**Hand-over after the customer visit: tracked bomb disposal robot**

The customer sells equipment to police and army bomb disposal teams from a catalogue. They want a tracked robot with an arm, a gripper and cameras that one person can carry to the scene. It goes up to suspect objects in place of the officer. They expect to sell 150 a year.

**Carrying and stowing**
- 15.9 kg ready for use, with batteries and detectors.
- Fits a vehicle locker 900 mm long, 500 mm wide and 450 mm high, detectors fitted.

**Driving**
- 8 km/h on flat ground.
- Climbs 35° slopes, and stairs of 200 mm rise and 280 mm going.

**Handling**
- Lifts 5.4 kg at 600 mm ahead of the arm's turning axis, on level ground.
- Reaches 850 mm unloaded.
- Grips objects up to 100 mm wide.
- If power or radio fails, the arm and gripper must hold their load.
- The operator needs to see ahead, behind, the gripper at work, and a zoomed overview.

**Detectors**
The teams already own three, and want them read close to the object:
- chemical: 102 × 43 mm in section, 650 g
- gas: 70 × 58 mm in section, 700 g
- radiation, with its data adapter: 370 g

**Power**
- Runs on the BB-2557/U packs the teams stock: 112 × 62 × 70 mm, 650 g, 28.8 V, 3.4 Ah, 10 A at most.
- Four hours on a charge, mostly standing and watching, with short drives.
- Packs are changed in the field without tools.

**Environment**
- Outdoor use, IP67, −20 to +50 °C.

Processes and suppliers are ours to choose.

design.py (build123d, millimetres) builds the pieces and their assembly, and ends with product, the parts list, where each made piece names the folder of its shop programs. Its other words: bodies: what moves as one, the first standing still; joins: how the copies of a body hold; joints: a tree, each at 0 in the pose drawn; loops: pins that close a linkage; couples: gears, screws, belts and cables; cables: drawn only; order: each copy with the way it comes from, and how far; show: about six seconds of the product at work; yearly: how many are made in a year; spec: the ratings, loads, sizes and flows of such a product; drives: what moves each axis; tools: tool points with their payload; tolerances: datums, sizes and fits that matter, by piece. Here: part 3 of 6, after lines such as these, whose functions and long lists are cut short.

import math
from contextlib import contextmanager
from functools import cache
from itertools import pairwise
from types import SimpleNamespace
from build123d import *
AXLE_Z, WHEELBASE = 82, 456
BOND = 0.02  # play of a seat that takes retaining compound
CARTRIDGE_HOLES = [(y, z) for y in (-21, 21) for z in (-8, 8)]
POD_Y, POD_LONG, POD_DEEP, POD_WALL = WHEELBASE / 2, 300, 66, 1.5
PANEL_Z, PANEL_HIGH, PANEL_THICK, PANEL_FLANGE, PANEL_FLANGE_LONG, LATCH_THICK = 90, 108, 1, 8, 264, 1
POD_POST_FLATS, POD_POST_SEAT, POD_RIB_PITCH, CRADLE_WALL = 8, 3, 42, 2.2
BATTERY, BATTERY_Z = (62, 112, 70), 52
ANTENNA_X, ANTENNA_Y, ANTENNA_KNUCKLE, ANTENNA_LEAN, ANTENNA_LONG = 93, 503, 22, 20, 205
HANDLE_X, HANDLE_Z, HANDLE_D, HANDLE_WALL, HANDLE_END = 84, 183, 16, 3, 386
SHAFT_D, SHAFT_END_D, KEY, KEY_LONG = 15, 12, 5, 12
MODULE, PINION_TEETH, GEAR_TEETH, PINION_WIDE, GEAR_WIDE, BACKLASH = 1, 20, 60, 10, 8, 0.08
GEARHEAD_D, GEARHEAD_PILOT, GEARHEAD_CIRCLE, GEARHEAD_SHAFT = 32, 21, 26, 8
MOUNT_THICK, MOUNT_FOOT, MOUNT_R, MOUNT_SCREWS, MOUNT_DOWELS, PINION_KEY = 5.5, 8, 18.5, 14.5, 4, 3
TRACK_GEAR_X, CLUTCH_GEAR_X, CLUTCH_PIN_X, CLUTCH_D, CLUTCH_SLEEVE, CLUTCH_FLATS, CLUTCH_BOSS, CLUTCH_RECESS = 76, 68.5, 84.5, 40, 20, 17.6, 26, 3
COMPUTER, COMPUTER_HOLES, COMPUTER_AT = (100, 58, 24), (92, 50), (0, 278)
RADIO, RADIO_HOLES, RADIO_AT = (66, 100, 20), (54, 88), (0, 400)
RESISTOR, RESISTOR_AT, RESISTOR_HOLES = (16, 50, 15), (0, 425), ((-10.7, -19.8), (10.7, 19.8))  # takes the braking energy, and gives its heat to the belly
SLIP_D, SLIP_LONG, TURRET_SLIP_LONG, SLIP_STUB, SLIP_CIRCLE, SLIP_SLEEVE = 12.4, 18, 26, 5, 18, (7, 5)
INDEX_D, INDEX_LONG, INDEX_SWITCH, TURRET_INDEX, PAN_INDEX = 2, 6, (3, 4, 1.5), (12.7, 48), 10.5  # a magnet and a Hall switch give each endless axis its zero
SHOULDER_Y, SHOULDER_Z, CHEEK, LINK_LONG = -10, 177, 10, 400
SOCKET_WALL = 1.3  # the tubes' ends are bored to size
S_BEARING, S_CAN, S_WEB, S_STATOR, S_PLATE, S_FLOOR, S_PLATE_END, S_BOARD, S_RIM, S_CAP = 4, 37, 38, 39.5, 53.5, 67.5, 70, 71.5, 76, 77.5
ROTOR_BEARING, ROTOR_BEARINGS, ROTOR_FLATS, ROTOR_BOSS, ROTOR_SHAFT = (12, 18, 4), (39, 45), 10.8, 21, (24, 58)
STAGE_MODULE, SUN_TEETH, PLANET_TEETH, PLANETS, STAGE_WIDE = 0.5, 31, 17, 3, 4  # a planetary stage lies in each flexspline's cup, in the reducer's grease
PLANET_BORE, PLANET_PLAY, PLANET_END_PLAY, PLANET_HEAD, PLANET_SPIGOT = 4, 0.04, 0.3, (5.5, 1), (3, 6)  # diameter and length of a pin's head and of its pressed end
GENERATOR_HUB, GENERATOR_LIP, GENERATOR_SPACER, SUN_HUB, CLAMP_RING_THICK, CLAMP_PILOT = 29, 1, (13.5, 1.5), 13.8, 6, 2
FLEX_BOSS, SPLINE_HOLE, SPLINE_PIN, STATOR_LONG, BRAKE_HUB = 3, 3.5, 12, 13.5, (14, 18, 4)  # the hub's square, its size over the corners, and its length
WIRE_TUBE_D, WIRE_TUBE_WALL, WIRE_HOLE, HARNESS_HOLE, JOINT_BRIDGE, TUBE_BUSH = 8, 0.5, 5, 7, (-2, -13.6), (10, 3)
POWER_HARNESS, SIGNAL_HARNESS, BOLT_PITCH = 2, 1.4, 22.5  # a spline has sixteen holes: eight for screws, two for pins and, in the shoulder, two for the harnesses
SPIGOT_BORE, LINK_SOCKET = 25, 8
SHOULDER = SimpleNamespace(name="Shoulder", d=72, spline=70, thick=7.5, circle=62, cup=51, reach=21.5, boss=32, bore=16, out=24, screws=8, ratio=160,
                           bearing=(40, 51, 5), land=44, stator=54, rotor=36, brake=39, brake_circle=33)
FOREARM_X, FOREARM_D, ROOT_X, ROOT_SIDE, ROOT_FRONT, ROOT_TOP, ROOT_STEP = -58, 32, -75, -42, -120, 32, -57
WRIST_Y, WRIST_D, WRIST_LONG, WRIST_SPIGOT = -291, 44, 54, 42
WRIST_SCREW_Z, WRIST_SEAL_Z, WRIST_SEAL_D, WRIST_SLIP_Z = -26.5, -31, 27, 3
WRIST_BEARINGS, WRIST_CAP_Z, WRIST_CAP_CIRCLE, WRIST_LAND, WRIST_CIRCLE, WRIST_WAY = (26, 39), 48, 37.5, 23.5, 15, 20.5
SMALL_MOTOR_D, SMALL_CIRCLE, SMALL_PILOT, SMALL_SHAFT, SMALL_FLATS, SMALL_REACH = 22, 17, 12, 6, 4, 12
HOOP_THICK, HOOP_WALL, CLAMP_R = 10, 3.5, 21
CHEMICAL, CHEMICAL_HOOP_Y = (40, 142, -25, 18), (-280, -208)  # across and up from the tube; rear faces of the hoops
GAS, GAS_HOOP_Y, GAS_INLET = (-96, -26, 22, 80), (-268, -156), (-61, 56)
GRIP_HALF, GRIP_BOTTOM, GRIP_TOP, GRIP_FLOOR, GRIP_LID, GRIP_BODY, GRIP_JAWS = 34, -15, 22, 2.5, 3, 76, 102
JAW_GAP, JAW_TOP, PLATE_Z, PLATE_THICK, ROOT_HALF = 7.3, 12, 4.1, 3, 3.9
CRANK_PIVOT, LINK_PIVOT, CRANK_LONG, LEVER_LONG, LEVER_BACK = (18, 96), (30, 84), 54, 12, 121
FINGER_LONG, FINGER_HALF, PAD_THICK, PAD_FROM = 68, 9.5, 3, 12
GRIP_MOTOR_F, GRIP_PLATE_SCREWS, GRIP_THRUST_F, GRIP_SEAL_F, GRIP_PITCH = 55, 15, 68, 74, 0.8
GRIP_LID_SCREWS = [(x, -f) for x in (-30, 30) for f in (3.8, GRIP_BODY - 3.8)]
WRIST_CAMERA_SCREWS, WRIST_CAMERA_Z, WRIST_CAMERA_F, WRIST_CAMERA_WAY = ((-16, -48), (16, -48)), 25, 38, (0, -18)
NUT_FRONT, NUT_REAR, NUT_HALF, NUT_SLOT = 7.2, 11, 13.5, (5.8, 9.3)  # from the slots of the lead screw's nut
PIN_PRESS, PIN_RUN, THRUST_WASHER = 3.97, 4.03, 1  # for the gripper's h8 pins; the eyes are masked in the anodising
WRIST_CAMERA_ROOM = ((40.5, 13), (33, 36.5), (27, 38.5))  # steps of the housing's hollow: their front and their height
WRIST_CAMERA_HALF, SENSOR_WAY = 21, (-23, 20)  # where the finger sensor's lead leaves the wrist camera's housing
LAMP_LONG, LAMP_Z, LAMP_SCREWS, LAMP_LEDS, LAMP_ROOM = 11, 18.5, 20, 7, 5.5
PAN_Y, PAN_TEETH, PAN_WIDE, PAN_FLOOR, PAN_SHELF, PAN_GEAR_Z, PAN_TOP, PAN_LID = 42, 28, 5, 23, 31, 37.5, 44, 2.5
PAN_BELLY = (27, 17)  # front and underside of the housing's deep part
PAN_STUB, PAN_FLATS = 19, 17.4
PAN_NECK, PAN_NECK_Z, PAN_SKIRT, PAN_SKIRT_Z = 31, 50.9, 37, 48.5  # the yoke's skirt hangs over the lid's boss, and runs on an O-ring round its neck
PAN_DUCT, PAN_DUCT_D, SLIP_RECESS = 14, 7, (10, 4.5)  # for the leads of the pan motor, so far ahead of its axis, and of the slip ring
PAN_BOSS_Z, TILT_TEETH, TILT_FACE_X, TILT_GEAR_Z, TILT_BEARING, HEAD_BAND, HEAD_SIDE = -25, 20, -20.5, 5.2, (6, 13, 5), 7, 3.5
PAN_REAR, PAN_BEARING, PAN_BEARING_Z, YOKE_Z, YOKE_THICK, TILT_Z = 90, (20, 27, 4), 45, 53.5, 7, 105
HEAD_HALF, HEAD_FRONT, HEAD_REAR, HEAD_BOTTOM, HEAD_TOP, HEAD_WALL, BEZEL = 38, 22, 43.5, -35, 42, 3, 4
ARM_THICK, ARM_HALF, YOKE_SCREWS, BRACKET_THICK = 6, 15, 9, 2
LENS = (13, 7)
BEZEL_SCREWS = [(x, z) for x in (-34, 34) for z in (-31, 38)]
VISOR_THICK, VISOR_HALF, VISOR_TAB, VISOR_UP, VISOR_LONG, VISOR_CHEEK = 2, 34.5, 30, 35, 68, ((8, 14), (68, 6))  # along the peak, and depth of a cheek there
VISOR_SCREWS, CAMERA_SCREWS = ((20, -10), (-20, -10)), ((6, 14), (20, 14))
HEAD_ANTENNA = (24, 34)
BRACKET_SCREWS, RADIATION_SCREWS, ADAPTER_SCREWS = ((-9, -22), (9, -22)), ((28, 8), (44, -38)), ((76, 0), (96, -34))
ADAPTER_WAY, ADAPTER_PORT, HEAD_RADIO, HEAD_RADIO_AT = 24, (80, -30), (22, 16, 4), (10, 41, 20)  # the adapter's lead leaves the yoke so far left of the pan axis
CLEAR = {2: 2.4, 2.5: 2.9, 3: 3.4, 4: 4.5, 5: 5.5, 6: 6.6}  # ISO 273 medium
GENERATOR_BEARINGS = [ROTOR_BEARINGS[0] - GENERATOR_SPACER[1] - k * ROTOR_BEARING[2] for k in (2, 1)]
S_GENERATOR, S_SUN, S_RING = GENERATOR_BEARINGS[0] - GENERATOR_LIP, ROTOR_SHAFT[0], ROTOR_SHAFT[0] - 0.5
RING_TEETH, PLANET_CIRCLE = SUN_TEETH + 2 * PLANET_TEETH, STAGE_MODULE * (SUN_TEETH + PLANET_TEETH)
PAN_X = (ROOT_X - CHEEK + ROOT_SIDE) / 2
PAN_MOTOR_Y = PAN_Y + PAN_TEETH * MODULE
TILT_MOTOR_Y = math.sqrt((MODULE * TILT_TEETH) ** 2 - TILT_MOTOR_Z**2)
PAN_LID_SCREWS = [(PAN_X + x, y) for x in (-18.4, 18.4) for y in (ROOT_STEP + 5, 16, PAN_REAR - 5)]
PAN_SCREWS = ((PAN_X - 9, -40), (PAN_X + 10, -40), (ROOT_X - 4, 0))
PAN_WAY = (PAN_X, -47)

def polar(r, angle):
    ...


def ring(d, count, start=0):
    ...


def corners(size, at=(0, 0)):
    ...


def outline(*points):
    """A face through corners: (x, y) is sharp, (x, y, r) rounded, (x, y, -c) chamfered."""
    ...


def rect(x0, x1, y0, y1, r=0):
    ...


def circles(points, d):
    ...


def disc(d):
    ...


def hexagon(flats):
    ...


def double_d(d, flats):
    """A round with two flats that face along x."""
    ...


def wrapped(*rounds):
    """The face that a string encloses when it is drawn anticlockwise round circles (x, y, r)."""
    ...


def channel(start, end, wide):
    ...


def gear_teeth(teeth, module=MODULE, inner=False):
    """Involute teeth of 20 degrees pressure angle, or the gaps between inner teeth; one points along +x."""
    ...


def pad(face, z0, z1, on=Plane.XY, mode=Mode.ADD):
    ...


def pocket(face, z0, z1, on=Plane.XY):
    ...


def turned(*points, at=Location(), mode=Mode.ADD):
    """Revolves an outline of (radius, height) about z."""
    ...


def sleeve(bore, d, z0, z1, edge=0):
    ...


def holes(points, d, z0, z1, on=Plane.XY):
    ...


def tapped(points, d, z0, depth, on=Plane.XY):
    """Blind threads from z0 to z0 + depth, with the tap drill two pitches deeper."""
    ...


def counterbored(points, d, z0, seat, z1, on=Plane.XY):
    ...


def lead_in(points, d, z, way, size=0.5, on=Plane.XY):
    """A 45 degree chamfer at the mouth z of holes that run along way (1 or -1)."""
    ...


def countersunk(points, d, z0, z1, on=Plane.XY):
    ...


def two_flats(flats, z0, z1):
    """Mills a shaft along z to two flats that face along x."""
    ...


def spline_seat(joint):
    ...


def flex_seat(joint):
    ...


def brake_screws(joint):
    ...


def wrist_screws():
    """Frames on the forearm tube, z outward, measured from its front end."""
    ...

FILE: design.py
def small_motor_screws(start=90):
    return ring(SMALL_CIRCLE, 3, start)

@cache
def make_wrist_housing():
    """z runs forward from the tube's end."""
    spigot, r, rear, root = FOREARM_D / 2 - SOCKET_WALL - 0.02, WRIST_D / 2, -WRIST_SPIGOT, WRIST_SEAL_D / 2 + 0.05
    groove = lambda floor, z0, z1: ((spigot, z0), (floor, z0), (floor, z1), (spigot, z1))
    with BuildPart() as housing:
        turned((SMALL_PILOT / 2 + 0.02, rear, -0.3), (spigot, rear, -0.5), *groove(root, WRIST_SEAL_Z - 1, WRIST_SEAL_Z + 1), *groove(13, -22, -7), (spigot, 0), (18, 0, -0.5), (18, 14), (r, 20),
               (r, WRIST_CAP_Z, -0.3), (16, WRIST_CAP_Z, -0.5), (16, WRIST_BEARINGS[0]), (15, WRIST_BEARINGS[0]), (15, WRIST_SLIP_Z), (11.25, WRIST_SLIP_Z), (11.25, rear + 3), (SMALL_PILOT / 2 + 0.02, rear + 3))
        holes(small_motor_screws(), CLEAR[2], rear, rear + 3)
        pocket(channel((0, -12), (0, -20), 4.2), rear, rear + 8)
        for face in wrist_screws():
            holes([(0, 0)], 3, 0, -6, Plane(face))
        holes([(0, WRIST_SLIP_Z + 6)], 3, 14, 19, Plane.XZ)  # a set screw holds the slip ring's housing
        tapped(ring(WRIST_CAP_CIRCLE, 4, 45), 2, WRIST_CAP_Z, -5.5)
    return housing.part


def drive_slot(z0, z1):
    """Takes the two flats of a small gearhead's shaft."""
    pocket(rect(-SMALL_FLATS / 2 - 0.03, SMALL_FLATS / 2 + 0.03, -10, 10), z0, z1)


@cache
def make_wrist_spindle():
    rear, (near, far), front = 3.5 - WRIST_SPIGOT, WRIST_BEARINGS, WRIST_LONG + 1
    with BuildPart() as spindle:
        turned((0, rear), (6, rear, -0.5), (6, near - 3), (10, near - 3, -0.5), (10, near - 1.3), (9.5, near - 1.3), (9.5, near), (10, near), (10, far + 7), (WRIST_LAND / 2, far + 7, -0.3),
               (WRIST_LAND / 2, front, -0.5), (3, front), (3, 18.5), (0, 18.5))
        drive_slot(rear, SMALL_REACH - WRIST_SPIGOT + 0.5)
        holes([(0, WRIST_WAY)], CLEAR[3], 0, 8, Plane.YZ)
        holes([(0, 0)], INDEX_D + 0.05, 1, 7, Plane.XZ)
        tapped(ring(WRIST_CIRCLE, 4, 45), 3, front, -7)
    return spindle.part


@cache
def make_wrist_spacer():
    with BuildPart() as spacer:
        sleeve(28.5, 31.8, 0, WRIST_BEARINGS[1] - WRIST_BEARINGS[0] - 7, 0.3)
    return spacer.part


@cache
def make_wrist_cap():
    rear, front, land = WRIST_BEARINGS[1] + 7, WRIST_LONG - 0.5, WRIST_LAND / 2
    with BuildPart() as cap:
        turned((land + 1.25, rear), (15.97, rear, -0.3), (15.97, WRIST_CAP_Z), (WRIST_D / 2, WRIST_CAP_Z, -0.3), (WRIST_D / 2, front, -0.3), (land + 0.15, front), (land + 0.15, rear + 2.1), (land + 1.25, rear + 2.1))
        counterbored(ring(WRIST_CAP_CIRCLE, 4, 45), 2, front, WRIST_CAP_Z + 3.2, WRIST_CAP_Z)
    return cap.part


# ======== Gripper; it points along -y


@cache
def make_gripper_body():
    half, wall, floor = GRIP_HALF, 4, GRIP_BOTTOM + GRIP_FLOOR
    pivots = [(way * x, -f) for way in (-1, 1) for x, f in (CRANK_PIVOT, LINK_PIVOT)]
    with BuildPart() as body:
        pad(outline((-half, -GRIP_BODY), (half, -GRIP_BODY), (half, 0, 3), (-half, 0, 3)), GRIP_BOTTOM, GRIP_TOP)
        jaw = outline((half, -GRIP_BODY), (-half, -GRIP_BODY), (-half, -88, 4), (-22, -GRIP_JAWS, 5), (22, -GRIP_JAWS, 5), (half, -88, 4))
        for way in (-1, 1):
            pad(jaw, way * JAW_GAP, way * JAW_TOP)
        holes(pivots, PIN_PRESS, -JAW_TOP, JAW_TOP)
        pocket(rect(3 - half, half - 3, wall - GRIP_BODY, -wall, 8), floor, GRIP_TOP)
        tapped(GRIP_LID_SCREWS, 2.5, GRIP_TOP, -6)
        holes([(way * GRIP_PLATE_SCREWS, 1 - GRIP_MOTOR_F) for way in (-1, 1)], CLEAR[3], GRIP_BOTTOM, floor)
        holes([(0, 0)], WRIST_LAND + 0.05, 0, 1, Plane.XZ)
        holes([(0, 0)], HARNESS_HOLE, 0, wall, Plane.XZ)
        holes(ring(WRIST_CIRCLE, 4, 45), CLEAR[3], 0, wall, Plane.XZ)
        holes([(0, 0)], 6, GRIP_BODY - wall, GRIP_BODY, Plane.XZ)
        holes([(x, LAMP_Z - 0.5) for x in (-LAMP_SCREWS, 0, LAMP_SCREWS)], 3, GRIP_BODY - wall - 1, GRIP_BODY, Plane.XZ)
    return body.part


@cache
def make_gripper_lid():
    with BuildPart() as lid:
        pad(outline((-GRIP_HALF, -GRIP_BODY), (GRIP_HALF, -GRIP_BODY), (GRIP_HALF, 0, 3), (-GRIP_HALF, 0, 3)), 0, GRIP_LID)
        chamfer(lid.edges().group_by(Axis.Z)[-1], 1)
        holes(GRIP_LID_SCREWS, CLEAR[2.5], 0, GRIP_LID)
        holes(WRIST_CAMERA_SCREWS, 2.5, 0, GRIP_LID)
        holes([WRIST_CAMERA_WAY], WIRE_HOLE, 0, GRIP_LID)
    return lid.part


@cache
def make_grip_motor_plate():  # z runs forward from the motor's face
    floor = GRIP_BOTTOM + GRIP_FLOOR
    with BuildPart() as plate:
        pad(outline((-19, floor), (19, floor), (19, 2, 3), (9, 14, 3), (-9, 14, 3), (-19, 2, 3)), -5, 3)
        holes([(0, 0)], SMALL_MOTOR_D + 0.2, -5, 0)
        holes([(0, 0)], SMALL_PILOT + 0.04, 0, 1.7)
        holes([(0, 0)], SMALL_SHAFT + 1, 0, 3)
        holes(small_motor_screws(), CLEAR[2], 0, 3)
        tapped([(way * GRIP_PLATE_SCREWS, -1) for way in (-1, 1)], 3, -floor, -7, Plane.XZ)
    return plate.part


@cache
def make_grip_screw():
    """M5 lead screw, packed with MoS2 grease, which locks itself and is held between two thrust bearings."""
    rear, collar, journal = GRIP_MOTOR_F + 3.1 + THRUST_WASHER, GRIP_THRUST_F - 0.5, GRIP_BODY + 0.5
    seal = GRIP_SEAL_F - 0.75, GRIP_SEAL_F + 0.75  # groove of an O-ring 4 x 1
    with BuildPart() as screw:
        turned((0, rear), (5.25, rear, -0.3), (5.25, collar, -0.3), (2.97, collar),
               (2.97, seal[0]), (2.18, seal[0]), (2.18, seal[1]), (2.97, seal[1]), (2.97, journal), (1.95, journal), (1.95, journal + 1.5), (2.5, journal + 1.5), (2.5, GRIP_JAWS + 1, -0.5), (0, GRIP_JAWS + 1))
        drive_slot(rear, collar - 2)
    return screw.part


@cache
def make_grip_nut():
    """A yoke whose closed slots take the cranks' pins and stop them; the block at its rear slides between the jaw plates."""
    with BuildPart() as nut:
        pad(rect(-NUT_HALF, NUT_HALF, -NUT_FRONT, NUT_REAR, 1), -ROOT_HALF, ROOT_HALF)
        pad(rect(-7, 7, 6, NUT_REAR), 0.1 - JAW_GAP, JAW_GAP - 0.1)
        for way in (-1, 1):
            pocket(channel(*((way * x, 0) for x in NUT_SLOT), 4.08), -ROOT_HALF, ROOT_HALF)
        holes([(0, 0)], 5, -NUT_REAR, NUT_FRONT, Plane.XZ)
    return nut.part


@cache
def make_grip_crank():
    lever = polar(LEVER_LONG, -LEVER_BACK)
    with BuildPart() as crank:
        with BuildSketch():
            add(channel((0, 0), (CRANK_LONG, 0), 9))
            add(wrapped((0, 0, 4.4), (*lever, 3.9)))
        extrude(amount=PLATE_THICK)
        holes([(0, 0)], PIN_RUN, 0, PLATE_THICK)
        holes([(CRANK_LONG, 0), lever], PIN_PRESS, 0, PLATE_THICK)
    return crank.part


@cache
def make_grip_link():
    with BuildPart() as link:
        pad(channel((0, 0), (CRANK_LONG, 0), 9), 0, PLATE_THICK)
        holes([(0, 0)], PIN_RUN, 0, PLATE_THICK)
        holes([(CRANK_LONG, 0)], PIN_PRESS, 0, PLATE_THICK)
    return link.part


def link_offset():
    return LINK_PIVOT[0] - CRANK_PIVOT[0], CRANK_PIVOT[1] - LINK_PIVOT[1]


@cache
def make_finger():
    x, y = link_offset()
    with BuildPart() as finger:
        pad(outline((-7, -FINGER_LONG, 1), (1, -FINGER_LONG, 3), (6, -40, 30), (6, -1, 6.5), (x + 7, y, 4.9), (x, y + 7, 4.9), (-7, 0, 4)), -FINGER_HALF, FINGER_HALF)
        for way in (-1, 1):
            pocket(rect(-10, 25, -7, 25), way * ROOT_HALF, way * FINGER_HALF)
        holes([(0, 0), (x, y)], PIN_RUN, -ROOT_HALF, ROOT_HALF)
        holes([(-0.5, -f) for f in range(15, 52, 9)], 6, -FINGER_HALF, FINGER_HALF)
    return finger.part


@cache
def make_finger_pad():
    with BuildPart() as part:
        pad(rect(0, FINGER_LONG - PAD_FROM - 1, -FINGER_HALF, FINGER_HALF, 2), 0, PAD_THICK)
        holes([(f, 0) for f in range(8, 50, 10)], 5, 0, PAD_THICK)
    return part.part


@cache
def make_gripper_lamp():
    """Sits on the upper jaw plate; z runs forward."""
    with BuildPart() as lamp:
        pad(rect(1 - GRIP_HALF, GRIP_HALF - 1, JAW_TOP - LAMP_Z + 0.1, GRIP_TOP + GRIP_LID - LAMP_Z, 3), 0, LAMP_LONG)
        pocket(rect(-13, 13, -4, 4, 3.2), 0, LAMP_ROOM)
        holes([(-LAMP_LEDS, 0), (LAMP_LEDS, 0)], 5.1, 0, LAMP_LONG)
        counterbored([(-LAMP_SCREWS, -0.5), (LAMP_SCREWS, -0.5)], 3, LAMP_LONG, 8, 0)
    return lamp.part


@cache
def make_wrist_camera_housing():
    half, rear, front = WRIST_CAMERA_HALF, 11, 43
    with BuildPart() as housing:
        pad(rect(-half, half, -53, -8, 2), 0, 6)
        pad(outline((-front, 0), (-rear, 0), (-rear, 45, 2), (-front, 36, 2)), -half, half, Plane.YZ)
        pocket(rect(3 - half, half - 3, 15, 33.5, 3.2), WRIST_CAMERA_F, front, Plane.XZ)
        for reach, high in WRIST_CAMERA_ROOM:
            pocket(rect(2.5 - half, half - 2.5, -reach, -rear - 2.5, 6.5), 0, high)
        holes([(0, WRIST_CAMERA_Z)], 12, 30, front, Plane.XZ)  # M12 x 1
        counterbored(WRIST_CAMERA_SCREWS, 2.5, 6, 5, 0)
        holes([SENSOR_WAY], WIRE_HOLE, -half, 3 - half, Plane.YZ)
    return housing.part


# ======== Head


@cache
def make_pan_housing():
    x0, x1, (front, belly), shelf = ROOT_X - CHEEK, ROOT_SIDE, PAN_BELLY, PAN_SHELF + 3.5
    motor, duct = (PAN_X, PAN_MOTOR_Y), (PAN_X, PAN_MOTOR_Y - PAN_DUCT)
    with BuildPart() as housing:
        pad(rect(x0, x1, ROOT_STEP + 0.2, PAN_REAR, 4), ROOT_TOP, PAN_TOP)
        pad(rect(x0, x1, front, PAN_REAR, 4), belly, ROOT_TOP)
        pad(wrapped((*motor, 13), (*duct, PAN_DUCT_D / 2 + 1.5)), PAN_BOSS_Z, belly)
        pocket(rect(PAN_X - 15.8, PAN_X + 15.8, ROOT_STEP + 4, PAN_REAR - 3.5, 8), shelf, PAN_TOP)
        for y0, y1 in ((ROOT_STEP + 9, 12), (20, PAN_REAR - 9)):
            pocket(rect(x0 + 2, x1 - 2, y0, y1, 6.5), shelf, PAN_TOP)
        pocket(rect(x0 + 2.5, x1 - 2.5, PAN_Y - 12.5, PAN_Y + 14, 6.5), PAN_FLOOR, shelf)
        pocket(rect(PAN_X - 13, PAN_X + 13, PAN_Y - 12.5, PAN_Y + 18.5, 6.5), PAN_FLOOR, shelf)
        holes([motor], 23, PAN_BOSS_Z, PAN_SHELF)
        holes([duct], PAN_DUCT_D, PAN_BOSS_Z + 3.5, PAN_SHELF)
        pocket(wrapped((PAN_X, PAN_Y, SLIP_RECESS[0] / 2), (PAN_X, duct[1] - 1, 2.2)), PAN_FLOOR - SLIP_RECESS[1], PAN_FLOOR)
        holes([motor], SMALL_PILOT + 0.04, PAN_SHELF, shelf)
        holes([(PAN_X + x, PAN_MOTOR_Y + y) for x, y in small_motor_screws()], CLEAR[2], PAN_SHELF, shelf)
        tapped([(PAN_X + x, PAN_Y + y) for x, y in ring(SLIP_CIRCLE, 3, 30)], 2, PAN_FLOOR, -3.6)
        counterbored(PAN_SCREWS, 3, PAN_TOP, shelf, ROOT_TOP)
        holes([PAN_WAY], HARNESS_HOLE, ROOT_TOP, shelf)
        tapped(PAN_LID_SCREWS, 2.5, PAN_TOP, -6.5)
    return housing.part


@cache
def make_pan_lid():
    top = PAN_BEARING_Z + 2 * PAN_BEARING[2]
    with BuildPart() as lid:
        pad(rect(ROOT_X - CHEEK, ROOT_SIDE, ROOT_STEP + 0.2, PAN_REAR, 4), PAN_TOP, PAN_TOP + PAN_LID)
        pad(circles([(PAN_X, PAN_Y)], PAN_NECK + 2.2), PAN_TOP, PAN_NECK_Z)
        pad(circles([(PAN_X, PAN_Y)], PAN_NECK), PAN_TOP, top)
        holes([(PAN_X, PAN_Y)], PAN_BEARING[1] + BOND, PAN_BEARING_Z, top)
        lead_in([(PAN_X, PAN_Y)], PAN_BEARING[1] + BOND, top, -1)
        holes([(PAN_X, PAN_Y)], 24, PAN_TOP, top)
        holes(PAN_LID_SCREWS, CLEAR[2.5], PAN_TOP, top)
    return lid.part


@cache
def make_pan_gear():
    high = PAN_BEARING_Z - PAN_GEAR_Z
    with BuildPart() as gear:
        pad(gear_teeth(PAN_TEETH), 0, PAN_WIDE)
        pad(disc(22.4), PAN_WIDE, high)
        pocket(double_d(PAN_STUB + 2 * BOND, PAN_FLATS + 2 * BOND), 0, high)
        lead_in([(0, 0)], PAN_FLATS + 2 * BOND, high, -1, 1.1)
    return gear.part


@cache
def make_pan_pinion():
    with BuildPart() as pinion:
        pad(gear_teeth(PAN_TEETH), 0, PAN_WIDE)
        pocket(double_d(SMALL_SHAFT + 2 * BOND, SMALL_FLATS + 2 * BOND), 0, PAN_WIDE)
        holes([(PAN_INDEX, 0)], INDEX_D + 0.05, 0, PAN_WIDE)
        holes(ring(17, 3, 60), 7, 0, PAN_WIDE)
    return pinion.part


@cache
def make_tilt_gear():  # one stands fast on the tilt axle, and the motor's walks round it
    with BuildPart() as gear:
        pad(gear_teeth(TILT_TEETH), 0, PAN_WIDE)
        pocket(double_d(SMALL_SHAFT + 2 * BOND, SMALL_FLATS + 2 * BOND), 0, PAN_WIDE)
    return gear.part


@cache
def make_tilt_axle():  # z runs outward from the right yoke arm's inner face
    start = -HEAD_HALF - 1 - TILT_FACE_X + TILT_GEAR_Z
    with BuildPart() as shaft:
        sleeve(0, SMALL_SHAFT, start, ARM_THICK, 0.3)
        two_flats(SMALL_FLATS, start, start + PAN_WIDE + 0.1)
        two_flats(SMALL_FLATS, 0.5, ARM_THICK)
    return shaft.part


@cache
def make_yoke_base():
    half, seat, end = HEAD_HALF + 1, PAN_BEARING_Z - YOKE_Z, PAN_GEAR_Z - YOKE_Z
    room, journal, gland, skirt = PAN_FLOOR + SLIP_LONG + 0.5 - YOKE_Z, PAN_BEARING[0] / 2 - BOND, PAN_NECK / 2 + 1.25, PAN_SKIRT_Z - YOKE_Z
    with BuildPart() as base:
        pad(rect(-half, half, -ARM_HALF, ARM_HALF), 0, YOKE_THICK)
        turned((6.6, end), (PAN_STUB / 2, end), (PAN_STUB / 2, seat), (journal, seat), (journal, -0.5), (11.2, -0.5), (11.2, 0), (0, 0), (0, room), (6.6, room))
        turned((0, 0), (gland, 0), (gland, skirt, -0.5), (PAN_SKIRT / 2, skirt), (PAN_SKIRT / 2, 1.5), (0, 1.5))
        two_flats(PAN_FLATS, end, seat)
        holes([(0, 0)], SLIP_STUB, room, YOKE_THICK)
        holes([(0, 0)], SLIP_SLEEVE[0], room, room + SLIP_SLEEVE[1])
        pocket(channel((0, 0), (half + 5, 0), 6.2), YOKE_THICK - 3, YOKE_THICK)
        pocket(channel((ADAPTER_WAY, 0), (ADAPTER_WAY, ARM_HALF + 5), 6.2), YOKE_THICK - 3, YOKE_THICK)
        for way in (-1, 1):
            tapped([(y, YOKE_THICK / 2) for y in (-YOKE_SCREWS, YOKE_SCREWS)], 3, way * half, -way * 7, Plane.YZ)
    return base.part


@cache
def make_yoke_arm():
    """z runs outward; the origin lies on the tilt axis."""
    foot = YOKE_Z - TILT_Z
    way = (0, foot + YOKE_THICK - 1.5)
    with BuildPart() as arm:
        pad(outline((-ARM_HALF, foot, 1), (ARM_HALF, foot, 1), (ARM_HALF, ARM_HALF, ARM_HALF), (-ARM_HALF, ARM_HALF, ARM_HALF)), 0, ARM_THICK)
        holes([(0, 0)], SMALL_SHAFT + 0.02, 0, ARM_THICK)
        countersunk([(x, foot + YOKE_THICK / 2) for x in (-YOKE_SCREWS, YOKE_SCREWS)], 3, ARM_THICK, 0)
        pocket(channel((0, 0), way, 6.2), ARM_THICK - 2, ARM_THICK)
        holes([way], WIRE_HOLE, 0, ARM_THICK)
        holes(BRACKET_SCREWS, 3, 0, ARM_THICK)
        holes([(0, 2.2)], 3, -ARM_HALF - 1, 0, Plane.XZ)
    return arm.part


@cache
def make_tilt_pin():  # hollow for the head's wires
    with BuildPart() as pin:
        turned((CLEAR[3] / 2, -2.5, -0.6), (SMALL_SHAFT / 2, -2.5, -0.3), (SMALL_SHAFT / 2, 10, -0.3), (CLEAR[3] / 2, 10, -0.6))
    return pin.part


def tilt_plate_screws():
    return [(TILT_FACE_X + 1, TILT_MOTOR_Y + way * GRIP_PLATE_SCREWS) for way in (-1, 1)]


@cache
def make_head_shell():
    """Open at the front; the origin lies on the tilt axis."""
    top, bottom, band, side, seat = HEAD_TOP - HEAD_WALL, HEAD_BOTTOM + HEAD_WALL, HEAD_HALF - HEAD_BAND, HEAD_HALF - HEAD_SIDE, HEAD_HALF - TILT_BEARING[2]
    with BuildPart() as shell:
        with BuildSketch(Plane.YZ):
            Circle(HEAD_REAR)
            add(rect(-HEAD_REAR, 0, -HEAD_REAR, HEAD_REAR))
            add(rect(-HEAD_REAR, HEAD_REAR, 0, HEAD_REAR))
            add(outline((-HEAD_FRONT, HEAD_BOTTOM), (HEAD_REAR, HEAD_BOTTOM), (HEAD_REAR, HEAD_TOP, 4), (-HEAD_FRONT, HEAD_TOP)), mode=Mode.INTERSECT)
        extrude(amount=HEAD_HALF, both=True)
        for half, z0, z1, deep in ((band, bottom, top, 24), (side, bottom, -HEAD_BAND, 24), (band, -24, top, 33), (band, -13, top, 39), (band, -6, top, 41), (side, HEAD_BAND, top, 41)):
            pocket(rect(-half, half, z0, z1, 8.2), -deep, HEAD_FRONT, Plane.XZ)
        tapped(BEZEL_SCREWS, 2.5, HEAD_FRONT, -7, Plane.XZ)
        for way in (-1, 1):
            for d, x in ((TILT_BEARING[1] + BOND, seat), (SMALL_SHAFT + 1.7, seat - 1.3), (SMALL_SHAFT + 0.3, band)):  # bearing, O-ring 6 x 1, pin
                holes([(0, 0)], d, way * x, way * HEAD_HALF, Plane.YZ)
            lead_in([(0, 0)], TILT_BEARING[1] + BOND, way * HEAD_HALF, -way, 0.3, Plane.YZ)
        holes(tilt_plate_screws(), CLEAR[3], HEAD_BOTTOM, bottom)
        holes(CAMERA_SCREWS, CLEAR[3], top, HEAD_TOP)
        holes(VISOR_SCREWS, 3, top, HEAD_TOP)
        holes([HEAD_ANTENNA], 5, top - 1, HEAD_TOP)
    return shell.part


@cache
def make_head_bezel():  # z runs forward
    x, z = LENS
    with BuildPart() as bezel:
        pad(rect(-HEAD_HALF, HEAD_HALF, HEAD_BOTTOM, HEAD_TOP, 1), 0, BEZEL)
        pocket(rect(7 - HEAD_HALF, HEAD_HALF - 7, HEAD_BOTTOM + 8, HEAD_TOP - 9, 4.2), BEZEL - 1.2, BEZEL)
        pocket(rect(x - 12, x + 12, z - 14, z + 14, 3.2), 0, BEZEL)
        pocket(rect(x - 15.2, x + 15.2, z - 17.2, z + 17.2, 3.2), 0, 1.6)
        holes(BEZEL_SCREWS, CLEAR[2.5], 0, BEZEL)
    return bezel.part


@cache
def make_visor():
    """A tab on the head's top, and a peak that is bent up and has two cheeks; the origin lies under the start of the bend."""
    t, r, half, ((near, deep), (far, shallow)) = VISOR_THICK, VISOR_THICK, VISOR_HALF, VISOR_CHEEK
    peak = Plane(Pos(0, 0, r + t) * Rot(-VISOR_UP, 0, 0) * Pos(0, 0, -r - t))
    with BuildPart() as visor:
        pad(outline((-half, 0), (half, 0), (half, VISOR_TAB, 3), (-half, VISOR_TAB, 3)), 0, t)
        with BuildSketch(Plane.XZ):
            Rectangle(2 * half, t, align=(Align.CENTER, Align.MIN))
        revolve(axis=Axis((0, 0, r + t), (-1, 0, 0)), revolution_arc=VISOR_UP)
        pad(rect(-half, half, -VISOR_LONG, 0), 0, t, peak)
        across, side = (Plane(peak.location * plane.location) for plane in (Plane.XZ, Plane.YZ))
        for way in (-1, 1):
            x = way * half
            pad(circles([(x, -r)], 2 * (r + t)) - circles([(x, -r)], 2 * r) & rect(x, x + way * (r + t), -r, t), near, far, across)
            pad(outline((-near, -r), (-far, -r), (-far, -shallow, 2), (-near, -deep, 2)), x + way * r, x + way * (r + t), side)
        holes([(x, y + HEAD_FRONT + 2) for x, y in VISOR_SCREWS], CLEAR[3], 0, t)
    return visor.part


# ======== Brackets of the detectors


@cache
def make_head_bracket():
    with BuildPart() as bracket:
        pad(rect(-16, 106, -46, 16, 4), 0, BRACKET_THICK)
        countersunk(BRACKET_SCREWS, 3, BRACKET_THICK, 0)
        holes(RADIATION_SCREWS + ADAPTER_SCREWS, CLEAR[3], 0, BRACKET_THICK)
        holes([(58, -12)], 22, 0, BRACKET_THICK)
        holes([ADAPTER_PORT], 11, 0, BRACKET_THICK)
    return bracket.part


def tube_clamp(turn):
    """Bore, slit and screw hole of a hoop; the slit points along -x, turned by turn."""
    frame = Plane(Rot(0, 0, turn))
    holes([(0, 0)], FOREARM_D, 0, HOOP_THICK)
    pocket(rect(-40, 0, -2.1, 2.1), 0, HOOP_THICK, frame)
    across = Plane(frame.location * Plane.XZ.location)
    holes([(-25, HOOP_THICK / 2)], CLEAR[4], -9, 0, across)
    holes([(-25, HOOP_THICK / 2)], 4, 0, 9, across)


@cache
def make_chemical_hoop():
    (x0, x1, y0, y1), w, r = CHEMICAL, HOOP_WALL, CLAMP_R
    with BuildPart() as hoop:
        pad(outline((-31, -8, 2), (-19, -8, 4.2), (-13, -r, 8), (29, -r, 4.2), (x0 - w, y0 - w, 4), (x1 + w, y0 - w, 7), (x1 + w, y1 + w, 7), (-13, y1 + w, 8), (-19, 8, 4.2), (-31, 8, 2)), 0, HOOP_THICK)
        pocket(rect(x0 - 0.15, x1 + 0.15, y0, y1 + 0.3, 4.2), 0, HOOP_THICK)
        tube_clamp(0)
        pocket(rect(21, x0 - w, -17.5, 8, 4.2), 0, HOOP_THICK)
        tapped([(27, HOOP_THICK / 2)], 4, -y1 - w, 9, Plane.XZ)
        holes([((x0 + x1) / 2, HOOP_THICK / 2)], 4, -y1 - w, -y1, Plane.XZ)
    return hoop.part


@cache
def make_gas_hoop(front=False):
    """The front hoop is closed by a wall, with a hole for the detector's inlet."""
    (x0, x1, y0, y1), w, r = GAS, HOOP_WALL, CLAMP_R
    with BuildPart() as hoop:
        pad(outline((8, -31, 2), (8, -19, 4.2), (r, -13, 8), (r, 12, 8), (x1 + w, 34, 4.2), (x1 + w, y1 + w, 5), (x0 - w, y1 + w, 5), (x0 - w, y0 - w, 5), (-24, y0 - w, 5), (-r, -13, 8), (-8, -19, 4.2), (-8, -31, 2)),
            0, HOOP_THICK)
        pocket(rect(x0 - 0.3, x1 + 0.03, y0 - 0.1, y1 + 0.3, 4.2), 0, HOOP_THICK - 1.8 * front)
        holes([GAS_INLET], 40, 0, HOOP_THICK)
        tube_clamp(90)
        holes([((y0 + y1) / 2, HOOP_THICK / 2)], 4, x0 - w, x0, Plane.YZ)
    return hoop.part


def make_gas_front_hoop():
    return make_gas_hoop(True)


def rail_screws():
    return [(0, y - CHEMICAL_HOOP_Y[0] - HOOP_THICK / 2) for y in CHEMICAL_HOOP_Y]


@cache
def make_detector_rail():
    with BuildPart() as rail:
        pad(rect(-9, 9, -HOOP_THICK, 102, 2), 0, 10)
        for y0, y1 in ((1, 61), (73, 100)):
            pocket(rect(-7, 7, y0, y1, 4.2), 0, 8)
        counterbored(rail_screws(), 4, 10, 5, 0)
    return rail.part


# ======== Bought parts


@cache
def make_screw(kind, d, long):
    """ISO 4762 cap, ISO 7380 button, ISO 10642 countersunk or ISO 4026 set screw."""
    tip = [(0, -long), (d / 2, -long, -0.12 * d)]
    with BuildPart() as screw:
        if kind == "ISO4762":
            head, top = {2: 3.8, 2.5: 4.5, 3: 5.5, 4: 7, 5: 8.5, 6: 10}[d], d
            turned(*tip, (d / 2, 0), (head / 2, 0), (head / 2, top, -0.1 * d), (0, top))
        elif kind == "ISO7380":
            head, top = {2.5: (4.7, 1.4), 3: (5.7, 1.65), 4: (7.6, 2.2), 5: (9.5, 2.75)}[d]
            turned(*tip, (d / 2, 0), (head / 2, 0), (head / 2, 0.15 * top), (0.45 * head, 0.4 * top), (0.42 * d, top), (0, top))
        elif kind == "ISO10642":
            top = 0
            turned(*tip, (d / 2, -0.62 * d), (1.12 * d, 0), (0, 0))
        else:
            top = 0
            turned(*tip, (d / 2, 0), (0, 0))
        pocket(hexagon({"ISO4762": 0.8, "ISO4026": 0.5}.get(kind, 0.62) * d), top - (0.5 * d if kind != "ISO7380" else 0.35 * d), top)
    return screw.part


@cache
def make_ring(bore, d, z0, z1, edge=0):
    """Washers, spacers, pins, seals, magnets and the rings of bearings."""
    with BuildPart() as part:
        sleeve(bore, d, z0, z1, edge)
    return part.part


def make_dowel(d, long):
    return make_ring(0, d, 0, long, d / 10)


def race_d(bore, d):
    return round(bore + 0.32 * (d - bore), 1)


def make_inner_ring(bore, d, wide):
    return make_ring(bore, race_d(bore, d), 0, wide)


def make_outer_ring(bore, d, wide):
    return make_ring(race_d(bore, d) + 0.1, d, 0, wide)


@cache
def make_o_ring(bore, cord=1.5):
    with BuildPart() as part:
        Torus((bore + cord) / 2, cord / 2)
    return part.part


@cache
def make_nut(d, flats, high):
    with BuildPart() as nut:
        pad(hexagon(flats), 0, high)
        holes([(0, 0)], d, 0, high)
    return nut.part


@cache
def make_lock_nut():  # DIN 981 KM4
    with BuildPart() as nut:
        sleeve(CLUTCH_SLEEVE, 32, 0, 6, 0.4)
        for turn in range(0, 360, 90):
            pocket(rect(14, 17, -2, 2), 0, 6, Plane(Rot(0, 0, turn)))
    return nut.part


@cache
def make_disc_spring():  # DIN 2093, 40 x 20.4 x 2, pressed to 2.5 from 3.1
    with BuildPart() as spring:
        turned((10.2, 0), (11, 0), (20, 0.5), (20, 2.5), (19.2, 2.5), (10.2, 2))
    return spring.part


@cache
def make_circlip(groove, d, thick):  # DIN 471
    with BuildPart() as clip:
        sleeve(groove, d, 0, thick)
        pocket(rect(0, d, -1, 1), 0, thick)
    return clip.part


@cache
def make_key():  # DIN 6885 A, 5 x 5 x 12
    with BuildPart() as key:
        pad(channel((0, (KEY - KEY_LONG) / 2), (0, (KEY_LONG - KEY) / 2), KEY), SHAFT_D / 2 - 3, SHAFT_D / 2 + 2, Plane.YZ)
    return key.part


@cache
def make_gland():
    with BuildPart() as gland:
        turned((2.5, -8), (6, -8), (6, 5.5), (8.35, 5.5), (8.35, 16), (6, 22), (2.5, 22))
        pad(hexagon(15), 0, 3.5)
        holes([(0, 0)], 5, 0, 4)
    return gland.part


@cache
def make_gearmotor(gearhead, motor_d, motor, rear_d, rear):
    """A 32 mm planetary gearhead, a brushless motor, and brake and encoder under the rear cap; the face is at z = 0."""
    r, end = GEARHEAD_D / 2, -gearhead - motor
    with BuildPart() as unit:
        turned((4.1, 2), (GEARHEAD_PILOT / 2, 2, -0.3), (GEARHEAD_PILOT / 2, 0), (r, 0, -0.5), (r, -gearhead), (motor_d / 2, -gearhead, -0.3), (motor_d / 2, end, -0.3), (rear_d / 2, end),
               (rear_d / 2, end - rear, -1), (0, end - rear), (0, -6), (4.1, -6))
        holes(ring(GEARHEAD_CIRCLE, 4, 45), 3, -7, 0)
    return unit.part


@cache
def make_gearmotor_shaft(pinion, long):
    with BuildPart() as shaft:
        sleeve(0, GEARHEAD_SHAFT, -5.9, long, 0.3)
        pad(rect(0, GEARHEAD_SHAFT / 2 + 1.2, -PINION_KEY / 2, PINION_KEY / 2), pinion + 0.5, pinion + PINION_WIDE - 0.5)
    return shaft.part


@cache
def make_small_motor(long):
    """A 22 mm gearmotor with its sensors; the face is at z = 0."""
    r = SMALL_MOTOR_D / 2
    with BuildPart() as unit:
        turned((3.1, 1.5), (SMALL_PILOT / 2, 1.5, -0.3), (SMALL_PILOT / 2, 0), (r, 0, -0.3), (r, -long / 2), (r - 0.4, -long / 2 - 0.4), (r, -long / 2 - 0.8), (r, -long, -0.8), (0, -long), (0, -5), (3.1, -5))
        holes(small_motor_screws(), 2, -5, 0)
    return unit.part


@cache
def make_small_shaft(long):
    with BuildPart() as shaft:
        sleeve(0, SMALL_SHAFT, -4.9, long, 0.3)
        two_flats(SMALL_FLATS, 3, long)
    return shaft.part


@cache
def make_shaft_encoder():
    """The housing of a hollow-shaft encoder, with two feet; z runs toward the wall."""
    feet = [(y, 0) for y, _ in CARTRIDGE_HOLES[::2]]
    with BuildPart() as encoder:
        pad(disc(36), 0, 10)
        pad(channel(*feet, 8), 7, 10)
        pad(circles(feet, 7), 10, 16.5)
        holes([(0, 0)], 21.1, 0, 10)
        holes(feet, CLEAR[3], 0, 17)
    return encoder.part


@cache
def make_slip_ring(long):
    with BuildPart() as capsule:
        turned((0, 0), (12, 0), (12, 2), (SLIP_D / 2, 2), (SLIP_D / 2, long), (2.6, long), (2.6, long - 5), (0, long - 5))
        holes(ring(SLIP_CIRCLE, 3, 30), CLEAR[2], 0, 2)
    return capsule.part


def flexspline(joint):
    r, face, bore = joint.cup / 2, flex_seat(joint), joint.bore / 2
    cup = face + FLEX_BOSS
    turned((bore, face), (joint.boss / 2, face), (joint.boss / 2, cup), (r, cup, 1), (r, S_CAN - 0.2), (r - 0.5, S_CAN - 0.2), (r - 0.5, cup + 0.5, 0.5), (bore, cup + 0.5))
    holes(ring(joint.out, joint.screws), CLEAR[5], face, cup + 1)


def circular_spline(joint):
    sleeve(joint.cup + 0.2, joint.spline, spline_seat(joint), S_CAN)
    holes(ring(joint.circle, 16, BOLT_PITCH / 2 * (joint is SHOULDER)), SPLINE_HOLE, spline_seat(joint), S_CAN)


def rotor_bore(z0, z1):
    """Slides over the rotor shaft's flats, and is bonded there."""
    pocket(double_d(ROTOR_BEARING[0] + 2 * BOND, ROTOR_FLATS + 2 * BOND), z0, z1)

def wave_generator(joint):
    """The hollow plug without a coupling, ordered with a seat for two bearings and H7 holes for the planets' pins: it is the planets' carrier."""
    r, front, hub, seat = joint.cup / 2 - 0.6, spline_seat(joint) + 0.5, GENERATOR_HUB / 2, (ROTOR_BEARING[1] + BOND) / 2
    lip, end = GENERATOR_BEARINGS[0], GENERATOR_BEARINGS[1] + ROTOR_BEARING[2] - 0.3
    turned((seat - 0.8, S_GENERATOR), (hub, S_GENERATOR), (hub, S_CAN - 4.5), (r - 6, S_CAN - 4.5), (r - 6, front), (r, front), (r, S_CAN - 0.3), (r - 6, S_CAN - 0.3), (r - 6, S_CAN - 2),
           (seat + 1.2, S_CAN - 2), (seat + 1.2, end), (seat, end, -0.3), (seat, lip), (seat - 0.8, lip))
    holes(ring(PLANET_CIRCLE, PLANETS), PLANET_SPIGOT[0], S_GENERATOR, S_CAN)
    lead_in(ring(PLANET_CIRCLE, PLANETS), PLANET_SPIGOT[0], S_GENERATOR, 1, 0.15)


def stator(joint):
    sleeve(joint.rotor + 0.8, joint.stator, S_STATOR, S_STATOR + STATOR_LONG)
    holes(ring((joint.rotor + joint.stator) / 2, 12, 15), 2, S_STATOR, S_PLATE)


def rotor(joint):
    """A cup that reaches over the can's boss."""
    r, end, hub = joint.rotor / 2, S_STATOR + STATOR_LONG, ROTOR_BEARINGS[1] + ROTOR_BEARING[2] + 0.5
    turned((0, hub), (7.5, hub), (7.5, hub + 1), (r - 4, hub + 1), (r - 4, S_STATOR + 0.5), (r, S_STATOR + 0.5), (r, end), (7.5, end), (7.5, ROTOR_SHAFT[1] - BRAKE_HUB[2]), (0, ROTOR_SHAFT[1] - BRAKE_HUB[2]))
    rotor_bore(hub, ROTOR_SHAFT[1])


def brake_magnet(joint):
    """End plate, armature and coil; the disc runs in the slot between the first two, with 0.1 on each side while the brake is open."""
    r, bore = joint.brake / 2, BRAKE_HUB[1] / 2 + 0.5
    turned((bore, S_PLATE), (r, S_PLATE), (r, S_FLOOR), (bore, S_FLOOR), (bore, S_PLATE + 3.7), (r - 4, S_PLATE + 3.7), (r - 4, S_PLATE + 1.5), (bore, S_PLATE + 1.5))
    holes(brake_screws(joint), 3, S_FLOOR - 5, S_FLOOR)


def brake_square(play):
    half = (BRAKE_HUB[0] + play) / 2
    return rect(-half, half, -half, half) & disc(BRAKE_HUB[1] + play)


def brake_disc(joint):
    """It floats along the square hub, so that the springs clamp both of its faces."""
    pad(disc(joint.brake - 9) - brake_square(0.1), S_PLATE + 1.6, S_PLATE + 3.6)


@cache
def make_brake_hub():
    end = ROTOR_SHAFT[1]
    with BuildPart() as hub:
        pad(brake_square(0), end - BRAKE_HUB[2], end)
        rotor_bore(S_PLATE, end)
    return hub.part


@cache
def make_link_socket():
    """Closes a spigot's mouth; z runs into the link."""
    with BuildPart() as socket:
        turned((0, -LINK_SOCKET), (SPIGOT_BORE / 2 - 0.05, -LINK_SOCKET, -0.5), (SPIGOT_BORE / 2 - 0.05, 0), (7, 0), (7, -5), (0, -5))
    return socket.part


@cache
def make_link_plug():
    with BuildPart() as plug:
        turned((0, -5), (7, -5, -0.5), (7, 0), (8.5, 0), (8.5, 10, 1), (5, 14), (0, 14))
    return plug.part


@cache
def make_camera():
    """A sealed bullet camera that screws into M12 x 1; it looks along z."""
    with BuildPart() as camera:
        turned((0, -14), (6, -14, -0.5), (6, 0), (7, 0), (7, 2, -0.5), (4.5, 2), (3.5, 1), (0, 1.6))
    return camera.part


@cache
def make_main_switch():
    with BuildPart() as switch:
        turned((0, -18), (6, -18, -0.5), (6, 0), (7, 0), (7, 1.5, -0.5), (4.5, 1.5), (4.5, 2.5, 0.5), (0, 2.5))
    return switch.part


@cache
def make_grommet():
    with BuildPart() as grommet:
        turned((1.5, -2.5), (WIRE_HOLE / 2, -2.5), (WIRE_HOLE / 2, 0), (3.5, 0), (3.5, 1, 0.5), (1.5, 1))
    return grommet.part


@cache
def make_drive_lamp():
    with BuildPart() as lamp:
        turned((0, -14), (6, -14, -0.5), (6, 0), (9.5, 0), (9.5, 2.5, -0.5), (0, 2.5))
        holes(ring(11, 6) + [(0, 0)], 3.6, 1.5, 2.5)
    return lamp.part


@cache
def make_led():
    with BuildPart() as led:
        turned((0, 0), (2.9, 0), (2.9, 1), (2.5, 1), (2.5, 8.6, 2.45), (0, 8.6))
        pad(rect(-1.5, 1.5, -0.25, 0.25), -4, 0)
    return led.part


@cache
def make_zoom_camera():
    x, z = LENS
    top = HEAD_TOP - HEAD_WALL
    with BuildPart() as camera:
        pad(rect(x - 15, x + 15, z - 14, top, 5), -29, 16, Plane.XZ)
        pad(circles([LENS], 22), 16, HEAD_FRONT - 0.5, Plane.XZ)
        holes([LENS], 16, 19.5, HEAD_FRONT, Plane.XZ)
        holes(CAMERA_SCREWS, 3, top - 6, top)
    return camera.part


@cache
def make_head_window():
    x, z = LENS
    with BuildPart() as glass:
        pad(rect(x - 14.8, x + 14.8, z - 16.8, z + 16.8, 3.2), 0.1, 1.6)
    return glass.part


@cache
def make_port(capped=True):
    """An M12 panel socket, with its dust cap or with the tall plug of a payload lead."""
    with BuildPart() as port:
        turned((0, -9), (6, -9, -0.5), (6, 0), (8.5, 0), (8.5, 2.5), (7, 2.5), (7, 4), (0, 4))
        if capped:
            turned((0, 4), (9, 4, -0.5), (9, 14, -1.5), (0, 14))
            holes(ring(19, 10), 2.5, 5.5, 14)
        else:
            turned((0, 4), (8.5, 4, -0.5), (8.5, 18, -0.5), (7.5, 18), (7.5, 52, 3), (4, 52), (3, 68), (0, 68))
    return port.part


@cache
def make_angled_plug(d, high, reach):
    """A socket's thread of size d with a right-angle plug on it; the lead leaves toward -y."""
    with BuildPart() as plug:
        turned((0, -0.75 * d), (d / 2, -0.75 * d, -0.5), (d / 2, 0), (0.62 * d, 0), (0.62 * d, high, 1.5), (0, high))
        pad(circles([(0, high - 0.4 * d)], 0.7 * d), 0, reach, Plane.XZ)
    return plug.part


@cache
def make_antenna():
    """A whip on a spring base, M10 x 1, that leans toward +y."""
    with BuildPart() as antenna:
        turned((0, -8), (5, -8, -0.5), (5, 0), (7.5, 0), (7.5, 10, -1), (0, 10))
        pad(channel((0, 0), (0, ANTENNA_KNUCKLE), 12), 2, 10)
        turned((0, -3), (5, -3), (5, 16), (3.6, 22), (3.4, ANTENNA_LONG * 0.55), (2.8, ANTENNA_LONG, 2), (0, ANTENNA_LONG), at=Pos(0, ANTENNA_KNUCKLE, 8) * Rot(-ANTENNA_LEAN, 0, 0))
    return antenna.part


@cache
def make_head_antenna():
    with BuildPart() as antenna:
        turned((0, -HEAD_WALL), (2.5, -HEAD_WALL), (2.5, 0), (4, 0), (4, 12), (0, 12))
        turned((0, -12), (5.5, -12, 3), (5.5, 8), (4.5, 10), (4.5, 70, 3), (0, 70), at=Pos(0, 0, 15) * Rot(0, -90, 0))
    return antenna.part


@cache
def make_grip():
    r = HANDLE_D / 2
    with BuildPart() as grip:
        turned((0, -4), (12.5, -4, 7), (12.5, 106, 3), (r, 106), (r, 0), (0, 0))
    return grip.part


@cache
def make_plug(bore, d):
    with BuildPart() as plug:
        turned((0, 1.5), (d / 2, 1.5, 1), (d / 2, 0), (bore / 2, 0), (bore / 2, -2.5, -0.5), (bore / 2 - 1.8, -2.5), (bore / 2 - 1.8, 0), (0, 0))
    return plug.part


@cache
def make_battery():  # BB-2557/U
    with BuildPart() as battery:
        pad(rect(-BATTERY[1] / 2, BATTERY[1] / 2, 0, BATTERY[2], 3), 0, BATTERY[0], Plane.YZ)
        holes([(BATTERY[0] / 2, BATTERY[2] / 2)], 20, 3 - BATTERY[1] / 2, -BATTERY[1] / 2, Plane.XZ)
    return battery.part


@cache
def make_battery_plug():
    """The pack's six-pin plug, which its seal holds in the socket; z runs away from the pack."""
    with BuildPart() as plug:
        turned((0, -3), (10, -3, -0.5), (10, 0), (12, 0), (12, 10, 2), (4.5, 10), (3.5, 16), (0, 16))
    return plug.part


@cache
def make_pod_post():
    long = POD_DEEP - POD_POST_SEAT
    with BuildPart() as post:
        pad(hexagon(POD_POST_FLATS), 0, long)
        holes([(0, 0)], 4, 0, 10)
        holes([(0, 0)], 4, long - 10, long)
    return post.part


@cache
def make_door_stud():
    neck = PANEL_THICK + LATCH_THICK + 0.2
    with BuildPart() as stud:
        turned((0, -8), (2, -8, -0.5), (2, 0), (2.5, 0), (2.5, neck), (4.5, neck, -0.3), (4.5, neck + 1.5, 0.8), (0, neck + 1.5))
        pocket(hexagon(2.5), neck - 0.5, neck + 1.5)
    return stud.part


@cache
def make_door_latch():
    """A captive screw whose bail folds flat round its head."""
    with BuildPart() as latch:
        turned((0, -10), (2, -10, -0.5), (2, 0), (12, 0), (12, 0.8), (6.5, 0.8), (6.5, 3, -0.5), (0, 3))
        pad((disc(24) - disc(19)) & rect(-12, 12, -12, 0), 0.8, 2.8)
        pad(rect(-12, 12, -1.2, 1.2), 0.8, 2.8)
    return latch.part


@cache
def make_slab(x, y, z, r=1):
    """Tape, pads and potted modules."""
    with BuildPart() as slab:
        pad(rect(-x / 2, x / 2, -y / 2, y / 2, r), 0, z)
    return slab.part


@cache
def make_brake_resistor():
    x, y, z = RESISTOR
    with BuildPart() as resistor:
        pad(rect(-x / 2, x / 2, 0, z, 2), -y / 2, y / 2, Plane.XZ)
        for a, b in RESISTOR_HOLES:
            pad(channel((0, b), (a + math.copysign(0.5, a), b), 7), 0, 2)
        holes(RESISTOR_HOLES, 3.2, 0, 2)
        holes(RESISTOR_HOLES, 6.6, 2, z)
    return resistor.part


@cache
def make_thermal_pad():  # carries the bridge driver's heat into the brake plate
    with BuildPart() as filler:
        pad(rect(-5, 5, -3, 3), 0, S_BOARD - S_PLATE_END)
    return filler.part


@cache
def make_computer():
    x, y, z = COMPUTER
    with BuildPart() as computer:
        pad(rect(-x / 2, x / 2, -y / 2, y / 2, 3), 0, 3)
        pad(rect(9 - x / 2, x / 2 - 9, -y / 2, y / 2, 3), 3, z)
        for k in range(-4, 5):
            pocket(rect(8 * k - 2, 8 * k + 2, -y, y), z - 5, z)
        holes(corners(COMPUTER_HOLES), CLEAR[3], 0, 3)
    return computer.part


@cache
def make_radio():
    x, y, z = RADIO
    with BuildPart() as radio:
        pad(rect(-x / 2, x / 2, -y / 2, y / 2, 4), -z, 0)
        holes(corners(RADIO_HOLES), 3, -7, 0)
    return radio.part


@cache
def make_junction():
    with BuildPart() as block:
        pad(rect(-14, 14, -9, 9, 1), 0, 12)
        for x in range(-10, 11, 5):
            pocket(rect(x - 1.7, x + 1.7, -6, 6), 9, 12)
    return block.part


@cache
def make_chemical_detector():  # z runs forward from the front hoop's rear face
    x0, x1, y0, y1 = CHEMICAL
    middle = (y0 + y1) / 2
    with BuildPart() as detector:
        pad(rect(x0, x1, y0, y1, 5), -102, HOOP_THICK + 1)
        pad(rect(x0 + 20, x1 - 14, y0 + 9, y1 - 5, 5), -126, -102)
        turned((0, 11), (18, 11), (18, 19, -1), (15.5, 19), (15.5, 31, -2), (9, 31), (9, 28), (0, 28), at=Pos(x0 + 38, middle))
        holes([(x0 + 38 + x, middle + y) for x, y in ring(33, 10)], 4.5, 20, 31)  # flutes of the inlet's cap
        turned((0, 11), (14, 11), (14, 15, -1), (0, 15), at=Pos(x1 - 22, middle))
        holes(corners((x1 - x0 - 12, y1 - y0 - 12), ((x0 + x1) / 2, middle)), 4, 10, 12)
        rear = CHEMICAL_HOOP_Y[0] - CHEMICAL_HOOP_Y[1] + HOOP_THICK + 0.2
        pad(rect(x0 - 1.5, x1 + 1.5, y0 - 1.5, y1 + 2, 6.5), rear, rear + 8)  # rubber band
        pad(rect(x0 + 8, x1 - 8, rear, -0.2, 3), -y1, -y1 - 2, Plane.XZ)
        pocket(rect(x0 + 14, x1 - 34, -48, -12, 3), -y1 - 2, -y1 - 1, Plane.XZ)  # display
        holes([(x1 - 20, z) for z in (-42, -30, -18)], 8, -y1 - 2, -y1 - 1.4, Plane.XZ)  # keys
    return detector.part


@cache
def make_gas_detector():  # z runs forward from the front hoop's rear face
    x0, x1, y0, y1 = GAS
    with BuildPart() as detector:
        pad(rect(x0, x1, y0, y1, 5), -116, 8)
        pad(outline((x0 + 2, y1 - 6), (x1 - 2, y1 - 6), (x1 - 2, y1 + 15, 15), (x0 + 2, y1 + 15, 15)), -30, -3)
        pad(outline((x0 + 10, y1 - 6), (x1 - 10, y1 - 6), (x1 - 10, y1 + 12, 4), (x0 + 10, y1 + 12, 4)), -100, -30)
        for z in (-46, -64, -82):
            pocket(rect(x0, x1, y1 + 8, y1 + 20), z, z + 8)
        for x in (x0, x1):
            for z in range(-92, -20, 14):
                pocket(rect(x - 1.5, x + 1.5, y0 + 12, y1 - 10), z, z + 6)
        turned((0, 8), (19, 8), (19, 11, -2), (0, 11), at=Pos(GAS_INLET))
        holes([GAS_INLET], 6, 3, 11)
    return detector.part


@cache
def make_inlet_filter():
    with BuildPart() as part:
        turned((0, -7), (3, -7), (3, 0), (5, 0), (13, 3), (13, 9, 1.5), (3, 12), (2.5, 17), (0, 17))
    return part.part


@cache
def make_radiation_detector():  # lies on the head bracket, z outward
    with BuildPart() as detector:
        pad(rect(-16, 58, -49, 20, 4), 0, 31)
        turned((0, 60), (13, 60, -2), (13, -26, -1.5), (8, -26), (7, -23), (0, -24), at=Plane.YZ.location * Pos(11, 15))
        pocket(rect(-10, 50, -40, -14, 2), 30.2, 31)  # display
        pocket(rect(4, 40, -9, 12, 2), 30.2, 31)
        pad(circles(corners((18, 10), (22, 1.5)), 7), 30.2, 31)  # keys
        turned((0, -56), (8, -56, -1), (8, -49), (0, -49), at=Plane.ZX.location * Pos(18, 34))  # battery cap
        holes(RADIATION_SCREWS, 3, 0, 6)
    return detector.part


@cache
def make_detector_adapter():  # lies on the head bracket, z outward
    with BuildPart() as adapter:
        pad(rect(-46, 10, 0, 62, 4), 66, 106, Plane.YZ)
        pocket(rect(-47, 11, -1, 63) - rect(-45.5, 9.5, 0.5, 61.5, 3.5), 98, 98.6, Plane.YZ)  # the lid's seam
        holes(corners((46, 52), (-18, 31)), 4.5, 104.5, 106, Plane.YZ)
        turned((0, 59), (13, 59, 2), (13, 66), (0, 66), at=Plane.YZ.location * Pos(-16, 30))
        turned((0, 10), (3.5, 10), (3.5, 26), (4.5, 26), (4.5, 38, 2), (0, 38), at=Plane.ZX.location * Pos(38, 76))
        holes(ADAPTER_SCREWS, 3, 0, 6)
        holes([ADAPTER_PORT], 8, 0, 6)  # M8 x 1 socket for supply and bus
    return adapter.part


@cache
def make_dust_cap():
    with BuildPart() as cap:
        turned((0, 0), (3, 0), (4, -8), (9, -15, 3), (9, -24, 4), (0, -24))
    return cap.part


# ======== Seats: where each copy sits, what it moves with, and the order in which it goes in

SEATS, BODIES, JOINS, STEPS, FASTENERS = {}, {"hull": []}, [], [[]], {}
UP, DOWN, FLIP = (0, 0, 1), (0, 0, -1), Rot(180, 0, 0)
SCREWS = {"ISO4762": "Cap screw", "ISO7380": "Button screw", "ISO10642": "Countersunk screw", "ISO4026": "Set screw"}
CAP, BUTTON, SUNK, SET = SCREWS


def numbers(vector):
    return [round(v, 12) + 0.0 for v in vector]


def point(frame, x=0, y=0, z=0):
    return numbers((frame * Pos(x, y, z)).position)


def along(frame, way=UP):
    return numbers((frame * Pos(way)).position - frame.position)


def frame(origin, z, x):
    return Plane(origin, x_dir=x, z_dir=z).location


def axle(side, x, y, z=AXLE_Z, turn=0):
    """A frame across the robot; z points outward and x, unturned, to the rear."""
    return frame((side * x, y, z), (side, 0, 0), (0, 1, 0)) * Rot(0, 0, turn)


def forward(x=0, y=0, z=0):
    return frame((x, y, z), (0, -1, 0), (1, 0, 0))


def spots(on, points, z=0, flip=False):
    return [on * Pos(*p, z) * (FLIP if flip else Location()) for p in points]


def seat(name, body, place):
    SEATS.setdefault(name, []).append(place)
    copy = f"{name}-{len(SEATS[name])}"
    BODIES.setdefault(body, []).append(copy)
    return copy


def step(copies, place, way, travel):
    """way is a direction or a list of moves, in the frame of place; None lays down a first piece."""
    if way is None:
        moves = {}
    elif isinstance(way, list):
        moves = {"path": [along(place, move) for move in way]}
    else:
        moves = {"from": along(place, way), "travel": travel}
    STEPS[-1].append({"put": copies, **moves})


def fit(name, body, place, way=UP, travel=60, **joins):
    copy = seat(name, body, place)
    step([copy], place, way, travel)
    JOINS.extend([copy, other, how] for how, others in joins.items() for other in ([others] if isinstance(others, str) else others))
    return copy


def fit_all(name, body, places, way=UP, travel=60, **joins):
    copies = [fit(name, body, place, way, travel, **joins) for place in places]
    last = STEPS[-1][-len(copies):]
    if all({**s, "put": 0} == {**last[0], "put": 0} for s in last):
        STEPS[-1][-len(copies):] = [{**last[0], "put": copies}]
    return copies


def fit_unit(name, parts, place, way=UP, travel=60):
    """A bought unit whose parts, {part: body}, go in together."""
    copies = [seat(f"{name} {part}", body, place) for part, body in parts.items()]
    step(copies, place, way, travel)
    return copies


def fit_bearing(name, inner, outer, place, way=UP, travel=60):
    return fit_unit(name, {"inner ring": inner, "outer ring": outer}, place, way, travel)


def screws(kind, d, long, body, places, travel=0):
    name = f"{SCREWS[kind]} M{d}x{long}"
    FASTENERS[name] = f"{kind} M{d}x{long}"
    return fit_all(name, body, places, UP, travel or long + 12)
